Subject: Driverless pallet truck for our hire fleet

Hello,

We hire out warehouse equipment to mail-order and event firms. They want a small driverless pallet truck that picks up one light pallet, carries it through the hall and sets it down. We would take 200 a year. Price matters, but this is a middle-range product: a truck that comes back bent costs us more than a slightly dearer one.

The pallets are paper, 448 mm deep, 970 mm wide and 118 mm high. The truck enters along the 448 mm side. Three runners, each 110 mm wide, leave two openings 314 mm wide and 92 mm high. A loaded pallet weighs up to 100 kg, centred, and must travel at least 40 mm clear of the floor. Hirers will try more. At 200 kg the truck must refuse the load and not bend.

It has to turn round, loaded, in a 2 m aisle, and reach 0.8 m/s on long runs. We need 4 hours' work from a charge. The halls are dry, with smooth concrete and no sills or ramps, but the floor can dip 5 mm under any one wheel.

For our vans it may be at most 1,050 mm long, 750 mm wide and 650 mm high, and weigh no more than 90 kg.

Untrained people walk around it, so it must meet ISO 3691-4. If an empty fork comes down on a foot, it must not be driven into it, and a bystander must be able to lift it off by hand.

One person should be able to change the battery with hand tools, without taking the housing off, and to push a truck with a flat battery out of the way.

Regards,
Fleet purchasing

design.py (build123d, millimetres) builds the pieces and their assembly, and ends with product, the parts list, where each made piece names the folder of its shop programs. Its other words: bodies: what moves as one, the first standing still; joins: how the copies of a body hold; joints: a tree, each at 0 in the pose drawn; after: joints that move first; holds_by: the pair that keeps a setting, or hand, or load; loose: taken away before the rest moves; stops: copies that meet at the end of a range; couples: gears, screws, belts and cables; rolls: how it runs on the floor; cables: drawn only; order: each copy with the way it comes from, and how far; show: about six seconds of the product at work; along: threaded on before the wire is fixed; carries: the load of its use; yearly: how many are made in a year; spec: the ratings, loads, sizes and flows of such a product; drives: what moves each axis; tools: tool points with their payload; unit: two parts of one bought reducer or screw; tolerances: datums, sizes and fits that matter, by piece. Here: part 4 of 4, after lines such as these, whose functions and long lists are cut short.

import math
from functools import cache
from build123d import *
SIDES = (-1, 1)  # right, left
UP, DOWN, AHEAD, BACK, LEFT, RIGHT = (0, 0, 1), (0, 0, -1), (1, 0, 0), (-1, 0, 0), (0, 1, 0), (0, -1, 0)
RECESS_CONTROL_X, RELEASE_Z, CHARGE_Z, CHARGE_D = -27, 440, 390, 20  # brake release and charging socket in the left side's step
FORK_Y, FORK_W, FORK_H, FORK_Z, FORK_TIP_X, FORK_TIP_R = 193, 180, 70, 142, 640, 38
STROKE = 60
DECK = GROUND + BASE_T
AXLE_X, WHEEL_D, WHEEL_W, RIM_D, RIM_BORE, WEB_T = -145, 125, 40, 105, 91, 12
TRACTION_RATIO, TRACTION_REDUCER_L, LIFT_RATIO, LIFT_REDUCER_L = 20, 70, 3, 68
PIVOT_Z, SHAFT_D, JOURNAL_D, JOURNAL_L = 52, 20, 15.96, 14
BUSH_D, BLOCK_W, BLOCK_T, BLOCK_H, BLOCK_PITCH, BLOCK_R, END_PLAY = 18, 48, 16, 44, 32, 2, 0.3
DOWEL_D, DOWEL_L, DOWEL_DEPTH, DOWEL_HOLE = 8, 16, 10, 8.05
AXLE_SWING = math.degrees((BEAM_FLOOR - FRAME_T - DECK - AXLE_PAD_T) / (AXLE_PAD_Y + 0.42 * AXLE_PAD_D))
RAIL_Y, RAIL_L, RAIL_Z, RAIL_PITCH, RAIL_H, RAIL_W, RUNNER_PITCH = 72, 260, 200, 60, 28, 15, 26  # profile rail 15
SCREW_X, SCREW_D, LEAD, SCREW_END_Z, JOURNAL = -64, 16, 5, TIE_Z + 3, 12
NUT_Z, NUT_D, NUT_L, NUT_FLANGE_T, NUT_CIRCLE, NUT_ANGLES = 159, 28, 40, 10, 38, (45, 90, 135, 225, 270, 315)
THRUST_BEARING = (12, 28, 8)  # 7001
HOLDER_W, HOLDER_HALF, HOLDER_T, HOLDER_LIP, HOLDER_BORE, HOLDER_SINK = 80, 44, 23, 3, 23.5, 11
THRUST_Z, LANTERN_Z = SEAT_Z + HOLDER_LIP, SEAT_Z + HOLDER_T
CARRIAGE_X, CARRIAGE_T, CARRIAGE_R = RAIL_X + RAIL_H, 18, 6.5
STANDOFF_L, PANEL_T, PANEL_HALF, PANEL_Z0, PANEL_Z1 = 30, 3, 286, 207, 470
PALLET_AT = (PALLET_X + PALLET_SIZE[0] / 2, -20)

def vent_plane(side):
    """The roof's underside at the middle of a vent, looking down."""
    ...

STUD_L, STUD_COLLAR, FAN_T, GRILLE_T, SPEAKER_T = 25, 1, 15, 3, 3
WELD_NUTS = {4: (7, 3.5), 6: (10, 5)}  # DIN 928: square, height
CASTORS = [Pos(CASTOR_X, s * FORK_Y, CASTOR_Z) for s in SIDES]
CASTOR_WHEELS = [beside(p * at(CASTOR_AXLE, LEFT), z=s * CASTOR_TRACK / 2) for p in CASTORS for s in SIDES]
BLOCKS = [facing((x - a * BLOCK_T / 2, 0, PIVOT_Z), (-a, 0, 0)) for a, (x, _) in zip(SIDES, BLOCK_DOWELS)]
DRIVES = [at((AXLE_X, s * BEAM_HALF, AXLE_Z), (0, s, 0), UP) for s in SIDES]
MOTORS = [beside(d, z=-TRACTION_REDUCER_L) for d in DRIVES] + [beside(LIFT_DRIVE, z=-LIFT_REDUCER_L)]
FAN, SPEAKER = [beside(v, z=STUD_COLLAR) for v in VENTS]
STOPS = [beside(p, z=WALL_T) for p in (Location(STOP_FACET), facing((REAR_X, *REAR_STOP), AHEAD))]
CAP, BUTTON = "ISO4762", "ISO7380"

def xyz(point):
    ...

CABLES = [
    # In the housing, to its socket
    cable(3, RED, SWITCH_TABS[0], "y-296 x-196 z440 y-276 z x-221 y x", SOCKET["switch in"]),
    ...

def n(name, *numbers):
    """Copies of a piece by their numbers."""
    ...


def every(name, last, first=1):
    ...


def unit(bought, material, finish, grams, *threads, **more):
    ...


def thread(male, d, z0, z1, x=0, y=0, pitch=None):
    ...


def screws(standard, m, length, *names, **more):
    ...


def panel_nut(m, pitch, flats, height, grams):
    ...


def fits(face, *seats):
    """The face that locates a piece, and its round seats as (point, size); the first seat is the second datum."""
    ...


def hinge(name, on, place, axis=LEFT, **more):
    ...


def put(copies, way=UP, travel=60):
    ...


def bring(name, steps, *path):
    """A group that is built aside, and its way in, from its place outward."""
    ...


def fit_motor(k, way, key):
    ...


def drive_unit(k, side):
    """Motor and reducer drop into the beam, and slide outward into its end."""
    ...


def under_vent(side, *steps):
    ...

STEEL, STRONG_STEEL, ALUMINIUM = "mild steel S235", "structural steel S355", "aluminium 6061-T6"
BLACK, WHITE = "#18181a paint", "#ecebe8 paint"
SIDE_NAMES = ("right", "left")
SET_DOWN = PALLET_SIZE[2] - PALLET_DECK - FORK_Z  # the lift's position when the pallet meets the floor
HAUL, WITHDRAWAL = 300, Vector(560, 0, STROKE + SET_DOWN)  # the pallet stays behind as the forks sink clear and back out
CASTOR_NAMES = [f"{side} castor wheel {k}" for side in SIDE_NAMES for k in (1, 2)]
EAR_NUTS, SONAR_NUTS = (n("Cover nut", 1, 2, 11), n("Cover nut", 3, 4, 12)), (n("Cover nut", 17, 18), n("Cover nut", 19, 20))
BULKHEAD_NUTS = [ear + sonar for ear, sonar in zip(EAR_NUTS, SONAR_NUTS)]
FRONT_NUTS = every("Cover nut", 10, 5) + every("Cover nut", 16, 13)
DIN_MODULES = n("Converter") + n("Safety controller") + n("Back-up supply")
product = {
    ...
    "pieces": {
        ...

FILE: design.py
        # The screws and nuts of drives, axle, lift, forks, castors and tray are set with medium thread lock.
        **screws(CAP, 3, 8, "Board screw", "Scanner screw"),
        **screws(CAP, 3, 12, "Camera screw"),
        **screws(CAP, 3, 20, "Limit switch screw"),
        **screws(CAP, 4, 10, "Tray screw", "Strap screw", "Switchgear screw", "Unit screw"),
        **screws(CAP, 4, 12, "Hub screw", "Coupling screw", "Ultrasonic unit screw"),
        **screws(CAP, 4, 16, "Carriage screw"),
        **screws(CAP, 4, 20, "Rail screw"),
        **screws(CAP, 5, 12, "Plate screw"),
        **screws(CAP, 5, 16, "Motor screw", "Wheel screw"),
        **screws(CAP, 5, 90, "Tie screw"),
        **screws(CAP, 6, 12, "Guard screw", finish="blackened steel"),
        **screws(CAP, 6, 20, "Nut bracket screw"),
        **screws(CAP, 6, 40, "Wing screw"),
        **screws(CAP, 6, 50, "Block screw"),
        **screws(CAP, 6, 55, "Sensor bracket screw", finish="blackened steel"),
        **screws(CAP, 8, 25, "Fork screw", finish="blackened steel"),
        **screws(CAP, 8, 35, "Mast screw", "Pallet stop screw"),
        **screws(BUTTON, 4, 8, "Door screw", finish="zinc steel"),
        **screws(BUTTON, 4, 10, "Cover screw", finish="blackened steel"),
        **screws(BUTTON, 5, 10, "Safety scanner screw"),
        **screws(BUTTON, 5, 16, "Reducer screw"),
        **screws(BUTTON, 5, 20, "Ball nut screw"),
        **screws(BUTTON, 6, 10, "Castor screw"),
        "Mast washer": {"bought": "ISO7089 M8"},
        "Door nut": unit("square weld nut DIN 928 M4", STEEL, WHITE, 1, thread(False, 4, 0, WELD_NUTS[4][1])),
        "Cover nut": unit("square weld nut DIN 928 M4", STEEL, BLACK, 1, thread(False, 4, 0, WELD_NUTS[4][1])),
        "Bridge nut": unit("square weld nut DIN 928 M6", STEEL, BLACK, 2.8, thread(False, 6, 0, WELD_NUTS[6][1])),
        "Standoff nut": {"bought": "ISO4032 M5"},
        "Stud nut": {"bought": "ISO4032 M4"},
        "Dowel": {"bought": f"ISO2338 {DOWEL_D}x{DOWEL_L}"},
        "Tray nut": {"bought": "CLINCH M4"},
        "Plate nut": {"bought": "CLINCH M4"},
        "Board post": {"bought": "STANDOFF M3x10"},
        "Standoff": unit(f"male-female hexagon standoff M5 x {STANDOFF_L} + 8, 8 across flats, brass", "brass", "brass", 13.8,
                         thread(True, 5, -1.2, -8), thread(False, 5, STANDOFF_L, STANDOFF_L - 10)),
        "Weld stud": unit(f"weld stud M4 x {STUD_L}, ISO 13918 PT, steel 4.8, copper plated", STEEL, "copper plated steel", 2.04, thread(True, 4, 2, STUD_L)),
        "Sensor front nut": panel_nut(12, 1, 14, 2, 1),
        "Sensor rear nut": panel_nut(12, 1, 17, 4, 4.95),
        "Button nut": panel_nut(22, 1.5, 27, 3, 6.4),
        "Socket nut": panel_nut(CHARGE_D, 1.5, 24, 3, 4.7),

        "Pallet": unit("paper honeycomb pallet 970 x 448", "card", "#c9a584 paint", 2500, prop=True),
        "Carton": unit("corrugated carton 400 x 262 x 250", "card", "#a47a55 paint", 500, prop=True),
    },
    "bodies": {
        "chassis": n("Base plate"),
        "nut": n("Ball nut") + every("Ball nut screw", 6) + n("Nut shoe") + n("Nut cushion") + n("Nut flag"),
        "carriage": n("Carriage plate") + every("Rail block", 4) + every("Carriage screw", 16) + n("Nut bracket") + every("Nut bracket screw", 4)
        + [c for name in ("Heel plate", "Fork", "Fork nose", "Pallet stop", "Pallet stop screw", "Pallet buffer") for c in every(name, 2)]
        + every("Fork tip", 4) + every("Fork screw", 10) + every("Dowel", 6, 3) + every("Tip transducer", 4) + every("Cable clip", 8)
        + every("Photo sensor", 3) + every("Sensor front nut", 3) + every("Sensor rear nut", 3),
        "lift screw": n("Ball screw") + every("Screw bearing inner ring", 2) + n("Lock nut") + n("Coupling") + every("Coupling screw", 2)
        + n("Lift reducer output") + n("Key"),
        "lift rotor": n("Servo rotor", 3) + n("Lift reducer input") + n("Hub screw", 3),
        "axle": n("Axle beam") + every("Axle end", 2) + n("Pivot shaft") + every("Wheel reducer", 2) + every("Reducer screw", 8)
        + every("Servo motor", 2) + every("Motor screw", 8),
        **{f"{side} {body}": copies for k, side in enumerate(SIDE_NAMES, 1) for body, copies in {
            "wheel": n("Wheel hub", k) + n("Tyre", k) + n("Wheel reducer output", k) + every("Wheel screw", 4 * k, 4 * k - 3),
            "rotor": n("Servo rotor", k) + n("Wheel reducer input", k) + n("Hub screw", k),
            "castor": n("Castor fork", k),
        }.items()},
        **{name: n("Castor wheel", k) for k, name in enumerate(CASTOR_NAMES, 1)},
        "fan": n("Fan rotor"),
        "load": n("Pallet") + n("Carton"),
    },
    # Welds: MAG on chassis, axle and forks, TIG on the housing, projection on nuts, capacitor discharge on studs.
    # What is glued comes with its own adhesive back; the nut's buffer ring is bonded with cyanoacrylate.
    "joins": [
        *[["Base plate-1", c, "weld"] for c in ("Cross tube-1", "Front plate-1", "Mast lug-3")],
        ["Cross tube-1", "Mast lug-3", "weld"],
        *[join for k, side in enumerate(("Right", "Left"), 1) for leg, bulkhead in [(f"{side} leg-1", f"{side} bulkhead-1")] for join in (
            *[[f"Post-{k}", c, "weld"] for c in ("Cross tube-1", "Top bridge-1", f"Mast lug-{k}", bulkhead, leg)],
            *[[a, b, "weld"] for a in (leg, bulkhead) for b in ("Base plate-1", "Cross tube-1")],
            *[[leg, c, "weld"] for c in (f"Leg nose-{k}", f"Castor bridge-{k}")],
            *[[f"Leg web-{k}", c, "weld"] for c in (leg, f"Post-{k}", "Cross tube-1", bulkhead)],
            *[[c, bulkhead, "weld"] for c in BULKHEAD_NUTS[k - 1]],
            *[[f"Fork-{k}", c, "weld"] for c in n("Heel plate", k) + n("Fork nose", k) + n("Fork tip", k, k + 2)],
            *[[f"Fork nose-{k}", c, "weld"] for c in n("Fork tip", k, k + 2)],
            [f"Axle end-{k}", "Axle beam-1", "weld"],
            *[[c, f"Castor bridge-{k}", "glue"] for c in n("Lower buffer", 2 * k - 1, 2 * k)],
            *[[c, f"Fork-{k}", "glue"] for c in every("Cable clip", 4 * k, 4 * k - 3)],
            [f"Cable clip-{8 + k}", bulkhead, "glue"],
            [f"Upper buffer-{k}", "Bearing plate-1", "glue"],
            [f"Axle buffer-{k}", "Base plate-1", "glue"],
            [f"Cover pad-{k}", bulkhead, "glue"],
            [f"Cover pad-{k + 2}", "Front plate-1", "glue"],
            [f"Servo rotor-{k}", f"Wheel reducer input-{k}", "clamp"],
            *[[c, f"Journal block-{k}", "press"] for c in n("Bush", k) + n("Dowel", k)],
            *[[c, f"Fork nose-{k}", "snap"] for c in n("Tip transducer", 2 * k - 1, 2 * k)],
            [f"Flank transducer-{k}", f"{side} skirt-1", "snap"],
        )],
        ["Pivot shaft-1", "Axle beam-1", "weld"],
        *[[c, "Front plate-1", "weld"] for c in FRONT_NUTS],
        *[[c, "Top bridge-1", "weld"] for c in every("Bridge nut", 2)],
        ["Nut buffer-1", "Mast plate-1", "glue"],
        *[[c, "Carriage plate-1", "press"] for c in every("Dowel", 6, 3)],
        ["Nut cushion-1", "Ball nut-1", "press"],
        ["Servo rotor-3", "Lift reducer input-1", "clamp"],
        ["Coupling-1", "Ball screw-1", "clamp"],
        ["Coupling-1", "Lift reducer output-1", "clamp"],
        *[[c, "Battery tray-1", "press"] for c in every("Tray nut", 10)],
        *[[c, "Electronics plate-1", "press"] for c in every("Plate nut", 16) + every("Board post", 4)],
        ["Battery cushion-1", "Battery strap-1", "glue"],
        ["Grommet-1", "Top bridge-1", "snap"],
        *[[c, "DIN rail-1", "snap"] for c in DIN_MODULES],
        ["Housing wall-1", "Roof-1", "weld"],
        ["Housing wall-1", "Rear panel-1", "weld"],
        ["Roof-1", "Rear panel-1", "weld"],
        *[[c, "Roof-1", "weld"] for c in every("Weld stud", 8)],
        *[[c, "Housing wall-1", "weld"] for c in n("Weld stud", 9, 10) + every("Door nut", 6)],
        ["Top tape-1", "Roof-1", "glue"],
        ["Top panel-1", "Top tape-1", "glue"],
        ["Main switch-1", "Housing wall-1", "snap"],
        ["Housing plug-1", "Housing socket-1", "snap"],
        ["Bumper edge-1", "Right skirt-1", "glue"],
        ["Bumper edge-2", "Left skirt-1", "glue"],
        ["Carton-1", "Pallet-1", "rests"],
    ],
    "joints": [
        {"name": "lift", "type": "slide", "on": "chassis", "moves": "nut", "at": [SCREW_X, 0, NUT_Z], "axis": list(UP), "range": [-STROKE, 0]},
        # The carriage only lies on the nut. It sinks by its own weight, and stays up if a foot is under it, or a hand lifts it.
        {"name": "float", "type": "slide", "on": "nut", "moves": "carriage", "at": [CARRIAGE_X, 0, RAIL_Z], "axis": list(UP), "range": [0, STROKE],
         "after": {"lift": -STROKE}, "holds_by": "load"},
        hinge("lift screw", "chassis", (SCREW_X, 0, THRUST_Z), UP),
        hinge("lift rotor", "chassis", MOTORS[2].position, UP),
        hinge("axle", "chassis", (AXLE_X, 0, PIVOT_Z), AHEAD, range=[-AXLE_SWING, AXLE_SWING], holds_by="load"),
        *[joint for k, side in enumerate(SIDE_NAMES) for joint in (
            hinge(f"{side} wheel", "axle", DRIVES[k].position),
            hinge(f"{side} rotor", "axle", MOTORS[k].position),
            hinge(f"{side} castor", "chassis", CASTORS[k].position, UP),
        )],
        *[hinge(name, f"{SIDE_NAMES[k // 2]} castor", CASTOR_WHEELS[k].position) for k, name in enumerate(CASTOR_NAMES)],
        hinge("fan", "chassis", FAN.position, vent_plane(-1).z_dir),
        {"name": "load", "type": "slide", "on": "carriage", "moves": "load", "at": [*PALLET_AT, FORK_Z], "axis": list(WITHDRAWAL.normalized()),
         "range": [0, WITHDRAWAL.length], "loose": True},
    ],
    "couples": [
        {"follows": "lift screw", "drive": "lift", "ratio": -360 / LEAD, "between": ["Ball screw-1", "Ball nut-1"], "unit": True},
        {"follows": "lift rotor", "drive": "lift screw", "ratio": LIFT_RATIO, "between": ["Lift reducer input-1", "Lift reducer output-1"], "unit": True},
        *[{"follows": f"{side} rotor", "drive": f"{side} wheel", "ratio": TRACTION_RATIO, "unit": True,
           "between": [f"Wheel reducer input-{k}", f"Wheel reducer output-{k}"]} for k, side in enumerate(SIDE_NAMES, 1)],
    ],
    # Going down, the nut and the forks each have their own buffers, and their own limit switch 2 mm before them. Going up they
    # share both. Of several like buffers one is named
    "stops": [
        {"joint": "lift", "at": -STROKE, "between": ["Ball nut-1", "Nut buffer-1"]},
        {"joint": "lift", "at": -STROKE, "between": ["Fork-1", "Lower buffer-1"]},
        {"joint": "lift", "at": 0, "between": ["Nut bracket-1", "Upper buffer-1"]},
        {"joint": "float", "at": 0, "between": ["Nut bracket-1", "Nut cushion-1"]},
        {"joint": "float", "at": STROKE, "between": ["Nut bracket-1", "Upper buffer-1"]},
        *[{"joint": "axle", "at": -s * AXLE_SWING, "between": ["Axle beam-1", f"Axle buffer-{k}"]} for k, s in enumerate(SIDES, 1)],
    ],
    "drives": [
        *[{"joint": f"{side} wheel", "by": [f"Servo motor-{k}", f"Servo rotor-{k}"], "rated": 11.5, "peak": 34, "speed": 900, "brake": True}
          for k, side in enumerate(SIDE_NAMES, 1)],
        # Load and carriage ask 1.15 kN of the 2 kN that motor, reducer and screw give. The driver allows 1.5 kN and trips at 1.8 kN,
        # so that an overload stays on the floor. Downward it allows 0.4 kN: run into its ring at full speed, the nut stops within
        # 1.5 mm at 1.7 kN, of the 4.7 mm that its screw heads have.
        # Before each run the lift sinks 5 mm and rises again; if it trips, the truck stays put.
        {"joint": "lift", "by": ["Servo motor-3", "Servo rotor-3"], "rated": 1500, "peak": 1800, "speed": 50, "brake": True},
    ],
    "tools": [{"on": f"Fork-{k}", "at": [PALLET_AT[0], s * FORK_Y, FORK_Z], "payload_kg": 50} for k, s in enumerate(SIDES, 1)],
    "carries": [{"on": every("Fork", 2), "newtons": 1000}],
    "rolls": {"along": list(AHEAD), "wheels": [*[[f"{side} wheel", f"Tyre-{k}"] for k, side in enumerate(SIDE_NAMES, 1)],
                                               *[[name, f"Castor wheel-{k}"] for k, name in enumerate(CASTOR_NAMES, 1)]]},
    # Power rail: pack 25.6 V 20 Ah, 60 A -> 50 A fuse -> two contactors in series -> distribution block, in 10 mm2; from there a 25 A
    #   fuse and 2 x 2.5 mm2 to each servo driver (12 A, 35 A peak). The first contactor charges the drivers through 15 ohm, at 1.7 A;
    #   the second closes 0.3 s later. The right driver's chopper puts what the pack cannot take into the brake resistor.
    # Control rail: 7.5 A fuse -> main switch -> converter, in 1.5 mm2. Its 12 V 5 A feed the computer with its sensors (2.8 A) and the
    #   IO board (0.7 A). Its 24 V 3 A feed the back-up supply and the safety controller, and through that the safety sensors, both
    #   contactor coils and the drivers' logic, so that encoders and CAN stay alive in every stop.
    # Motors: right wheel, left wheel and lift each have a driver; the orange cable carries three phases of 1.5 mm2 and
    #   the 24 V brake pair from its safe brake output, the green one the encoder. Violet: CAN, computer -> IO board -> the three
    #   drivers, and pack -> computer for the state of charge.
    #   The limit switch of the nut goes straight to the lift's driver, which then refuses to go further down.
    # Safety controller (yellow cables). Its 20 inputs: both stop buttons in series 2, safety scanner 2, both bumper edges in series 2,
    #   nose pair and flank pair of both ultrasonic units 8, start button as reset 1, the charging socket's pilot 1, the brake release's
    #   NC contact 1, both contactors' mirror contacts in series 1, DOCK from the board 1, and one spare. Its 8 safe outputs: contactors 2,
    #   STO with brake for the wheels 2 and for the lift 2, the ultrasonic units' field set 2. Signal outputs: the scanner's field set 2,
    #   RUN to the board 1. Each driver's yellow cable also brings back its encoder tracks.
    #   RUN and DOCK are 24 V lines in one cable with 24 V and 0 V, and cross the board through optocouplers. RUN falling, or a broken
    #   wire, starts the stop ramp on CAN. DOCK is the computer's request, which reaches the board on CAN.
    # Housing first: up to 0.98 m/s, with the scanner's 0.7 m field.
    # Forks first: up to 0.3 m/s, which stops in 70 mm. The two transducers of each nose look 15 degrees out and in, 0.55 m far; their
    #   lobes meet, cover 1.03 m of width, and begin ahead of the load.
    # Turns: up to 20 degrees a second, which is 0.3 m/s at the load's far corner, after 2 s of warning sound. The flank transducer of
    #   that side looks out 58 to 92 degrees from the forks' line, 0.6 m far: behind the load's corner (54 degrees), and across its whole
    #   turning circle. What already stands close beside forks or load is hidden from it, and the low speed
    #   doesn't cover that: the safety sensors that look out under the pallet are still to be added.
    # Docking: from 0.6 m before a pallet or its place, the computer raises DOCK. The controller then allows only 0.15 m/s, straight,
    #   for 1.3 m, with a warning sound, and sets the noses' fields to 50 mm. Nothing is muted: that field passes between the
    #   pallet's runners, and the truck stops in 27 mm.
    # Protective stop (a field or an edge): the scanner's warning field has slowed the truck through the computer; the drivers brake
    #   at 1.5 m/s2, then STO and the brakes fall in, on the lift too. The contactors stay closed. The truck goes on by itself 2 s after
    #   the field is clear, and may creep away from a pressed edge.
    # Emergency stop (a stop button, overspeed, the charging plug, the brake release): the same ramp, watched by the controller, then STO,
    #   brakes and both contactors. Only the start button resets it, and only if both mirror contacts have closed.
    # Brake release: while its button is held, the back-up supply opens both wheel brakes through the drivers' release inputs,
    #   also with a flat pack or a pressed stop button; the truck can then be pushed.
    # Housing: all its leads end in one socket, whose plug is reached through the service door. So are battery and fuses.
    # Computer: navigation scanner (12 V, Ethernet), safety scanner (Ethernet) and camera (USB, 5 V).
    # IO board: inputs for the start button, forks up, forks down, both tip sensors, the pallet sensor and RUN; outputs for fan,
    #   loudspeaker and DOCK. Each pin-out has a keyed plug of its own: supply JST VH 2; fan XH 2, sensors XH 3, safety controller XH 4;
    #   loudspeaker PH 2, start button PH 3, CAN PH 4.
    "cables": CABLES,
    "order": [
        put(n("Base plate")),
        put(n("Cross tube")),
        put(every("Post", 2)),
        put(n("Right leg") + n("Left leg"), AHEAD, 90),
        put(every("Leg web", 2)),
        put(every("Mast lug", 3), BACK),  # the jig holds them by their threads
        *[step for k, side in enumerate(SIDES) for step in bring(f"bulkhead {k + 1}", [
            put(n(("Right bulkhead", "Left bulkhead")[k])), put(EAR_NUTS[k], (0, -side, 0)), put(SONAR_NUTS[k], BACK)], (-80, 0, 0))],
        *bring("front plate", [put(n("Front plate")), put(FRONT_NUTS[:8], AHEAD), put(FRONT_NUTS[8:], DOWN, 10)], (0, 0, 60)),
        *bring("top bridge", [put(n("Top bridge")), put(every("Bridge nut", 2), DOWN)], (0, 0, 60)),
        put(every("Castor bridge", 2)),
        put(every("Leg nose", 2), AHEAD),  # then the chassis is coated; nothing on it is machined after welding
        *[put(n("Castor plate", k) + n("Castor fork", k) + n("Castor wheel", 2 * k - 1, 2 * k), DOWN, 80) for k in (1, 2)],
        put(every("Castor screw", 8), DOWN, 80),
        put(every("Lower buffer", 4) + every("Axle buffer", 2), UP, 70),
        put(n("Cable clip", 9, 10), AHEAD),
        *bring("axle", [
            put(n("Axle beam")),
            put(n("Axle end", 1), RIGHT), put(n("Axle end", 2), LEFT),
            put(n("Pivot shaft"), AHEAD, 120),  # welded from within; then the axle is coated, with its journals masked
            *drive_unit(1, -1),
            *drive_unit(2, 1),
            *[step for k, p in enumerate(BLOCKS, 1) for way in [Plane(p).z_dir] for step in bring(
                f"journal {k}", [put(n("Journal block", k)), put(n("Bush", k), way), put(n("Dowel", k), DOWN)], xyz(way * -40))],
        ], (0, 0, 72), (18, 0, 0), (0, 0, 100), (-260, 0, 0)),
        put(every("Block screw", 4), UP, 160),
        *[step for k, side in enumerate(SIDES, 1) for step in (
            {"put": n("Wheel hub", k) + n("Tyre", k), "path": [[0, 10 * side, 0], [-40, 0, 0], [0, 100 * side, 0]]},
            put(every("Wheel screw", 4 * k, 4 * k - 3), (0, side, 0), 100))],
        {"put": n("Safety scanner") + n("Safety scanner window"), "path": [[0, 0, -2], [82, 0, 0], [0, 0, 140]]},
        put(every("Safety scanner screw", 4)),
        put(n("Navigation scanner") + n("Scanner window")),
        put(every("Scanner screw", 4) + n("Grommet"), DOWN),
        put(every("Limit switch", 2), RIGHT),
        put(every("Limit switch screw", 4), RIGHT),
        put(every("Standoff", 10), BACK),
        put(every("Standoff nut", 10) + every("Ultrasonic unit", 2), AHEAD),
        put(every("Ultrasonic unit screw", 4), AHEAD),
        put(every("Mast shim", 3), AHEAD),
        *bring("mast", [  # built lying on the bench, where the rail blocks stay as they are set
            put(n("Mast plate")),
            put(n("Nut buffer")),
            put(every("Rail", 2), AHEAD),
            put(every("Rail screw", 10), AHEAD),
            put(n("Rail block", 1, 3), UP, 220),
            put(n("Rail block", 2, 4), UP, 90),
            *bring("lift unit", [
                put(n("Bearing plate")),
                put(every("Upper buffer", 2), DOWN),
                *[put(n("Screw bearing outer ring", k) + n("Screw bearing inner ring", k)) for k in (1, 2)],
                put(n("Ball screw"), DOWN, 70),
                put(n("Lock nut")),
                put(n("Lantern")),
                put(n("Coupling"), UP, 70),
                *bring("lift reducer", [put(n("Lift reducer") + n("Lift reducer output") + n("Lift reducer input")), put(n("Key"), BACK)], (0, 0, 60)),
                put(every("Tie screw", 4), DOWN, 160),
                put(every("Coupling screw", 2), AHEAD),
                *fit_motor(3, UP, BACK),
                put(n("Nut bracket"), DOWN, 130),
                *bring("nut", [put(n("Ball nut")), put(n("Nut shoe")), put(n("Nut flag"), DOWN),
                               put(every("Ball nut screw", 6), DOWN), put(n("Nut cushion"))],
                       (0, 0, -130)),  # it is run on from its transfer sleeve
            ], (0, 0, 8), (-140, 0, 0)),
            put(every("Wing screw", 2) + n("Limit switch", 3), BACK),
            put(n("Limit switch screw", 5, 6), BACK),
            *bring("carriage plate", [
                put(n("Carriage plate")),
                put(every("Dowel", 6, 3) + every("Pallet stop", 2), AHEAD),
                put(every("Pallet stop screw", 2), BACK),
                put(n("Photo sensor", 3), BACK),
                put(n("Sensor front nut", 3), AHEAD),
                put(n("Sensor rear nut", 3), BACK),
            ], (60, 0, 0)),
            put(every("Carriage screw", 16) + every("Nut bracket screw", 4), AHEAD),
        ], (140, 0, 0), (0, 0, 140)),
        put(every("Mast washer", 3), AHEAD),
        put(every("Mast screw", 3), AHEAD),
        *[step for k in (1, 2) for step in bring(f"fork {k}", [
            put(n("Heel plate", k)), put(n("Fork", k), AHEAD), put(n("Fork nose", k), AHEAD), put(n("Fork tip", k)),
            put(n("Fork tip", k + 2), DOWN),  # then the fork is coated
            put(n("Photo sensor", k) + n("Tip transducer", 2 * k - 1, 2 * k), AHEAD), put(n("Sensor front nut", k), AHEAD),
            {"put": n("Sensor rear nut", k), "path": [[-70, 0, 0], [0, 0, -70]]},
            put(every("Cable clip", 4 * k, 4 * k - 3), DOWN, 80),
        ], (20, 0, 0), (0, 0, 140))],
        # Then the mast's shims are changed until the forks are level, and stand evenly over their legs at the tips.
        put(every("Fork screw", 10) + every("Pallet buffer", 2), AHEAD),
        *bring("tray", [put(n("Battery tray")), put(every("Tray nut", 10), DOWN)], (-2, 0, 0), (0, 0, 8), (-220, 0, 0)),
        put(every("Tray screw", 2)),
        put(n("Plate screw", 9, 10), BACK),
        *bring("electronics", [
            put(n("Electronics plate")),
            put(every("Plate nut", 16) + every("Board post", 4), AHEAD),
            put(every("Servo driver", 3) + n("Brake resistor") + n("Precharge resistor") + n("Computer") + n("DIN rail") + n("IO board"), BACK),
            put(every("Unit screw", 16) + every("Board screw", 4), BACK),
        ], (-220, 0, 0)),
        put(every("Plate screw", 8), BACK),
        put(n("Fuse holder") + every("Contactor", 2) + n("Distribution block")),
        put(every("Switchgear screw", 8)),
        {"put": n("Battery"), "path": [[0, 0, 13], [-220, 0, 0]]},
        *bring("strap", [put(n("Battery strap")), put(n("Battery cushion"), DOWN, 170)], (0, 0, 16), (-220, 0, 0)),
        put(every("Strap screw", 2)),
        put(DIN_MODULES, BACK),
        *[step for k, side in enumerate(SIDES, 1) for step in bring(f"skirt {k}", [
            put(n(("Right skirt", "Left skirt")[k - 1])), put(n("Flank transducer", k), (0, side, 0))], (0, 340 * side, 0))],
        put(n("Cover screw", 1, 2) + n("Cover pad", 1), RIGHT), put(n("Cover screw", 3, 4) + n("Cover pad", 2), LEFT),
        put(every("Cover screw", 10, 5) + every("Bumper edge", 2) + n("Cover pad", 3, 4), BACK),
        *bring("housing", [
            put(n("Housing wall")),
            put(every("Door nut", 6) + n("Weld stud", 9, 10), AHEAD),
            put(n("Rear panel"), AHEAD),
            put(n("Roof")),
            *under_vent(-1, every("Weld stud", 4)), *under_vent(1, every("Weld stud", 8, 5)),  # the shell is coated here
            *under_vent(-1, n("Fan") + n("Fan rotor"), n("Fan guard"), every("Stud nut", 4)),
            *under_vent(1, n("Loudspeaker"), every("Stud nut", 8, 5)),
            put(n("Housing socket"), AHEAD), put(n("Stud nut", 9, 10), AHEAD),
            put(n("Start button") + n("Start button cap"), RIGHT), put(n("Button nut", 1), LEFT),
            put(n("Main switch") + n("Main switch rocker"), RIGHT),
            put(n("Brake release button") + n("Brake release cap"), LEFT), put(n("Charging socket"), LEFT),
            put(n("Button nut", 2) + n("Socket nut"), RIGHT),
            *[step for k, p in enumerate(STOPS, 1) for way in [Plane(p).z_dir] for step in (
                put(n("Emergency stop button", k) + n("Emergency stop head", k), way), put(n("Button nut", k + 2), -way, 50))],
            put(n("Top tape")),
            put(n("Top panel")),
        ], (0, 0, 420)),
        put(n("Cover screw", 15, 16), AHEAD),  # the fork side is the housing's datum
        put(n("Cover screw", 11), RIGHT), put(n("Cover screw", 12), LEFT), put(n("Cover screw", 13, 14), BACK),
        {"put": n("Housing plug"), "path": [[0, 0, -40], [-80, 0, 0]]},
        put(n("Service door"), BACK),
        put(every("Door screw", 6), BACK),
        *bring("sensor head", [put(n("Sensor bracket")), put(n("Camera")), put(every("Camera screw", 2), DOWN)], (0, 0, 80)),
        put(every("Sensor bracket screw", 2), UP, 80),
        put(n("Scanner guard")),
        put(n("Guard screw")),
        put(n("Pallet"), UP, 130),
        put(n("Carton")),
    ],
    "show": [
        {"move": {"roll": HAUL}, "seconds": 1},
        {"move": {"lift": SET_DOWN}, "seconds": 1},
        {"move": {"roll": HAUL - WITHDRAWAL.X, "lift": -STROKE, "load": WITHDRAWAL.length}, "seconds": 0.9},
        {"move": {"roll": HAUL, "lift": SET_DOWN, "load": 0}, "seconds": 1.9},
        {"move": {"lift": 0}, "seconds": 1},
        {"move": {"roll": 0}, "seconds": 0.7},
    ],
    "tolerances": {
        "Bearing plate": fits((0, HOLDER_HALF - 4, 0), ((0, THRUST_BEARING[1] / 2, HOLDER_T / 2), "H7")),
        "Journal block": fits((BLOCK_W / 2 - 2, DECK - PIVOT_Z, -BLOCK_T / 2), ((0, BUSH_D / 2, -BLOCK_T / 2), "H7")),
    },
    # IP20 is that of the electric units inside; the shell is open at the scanner's slot and round the wheels
    "spec": {"size": [915, None, 562], "grams": 75000, "volts": 25.6, "watts": 120, "run_hours": 4, "ip": 20},
}
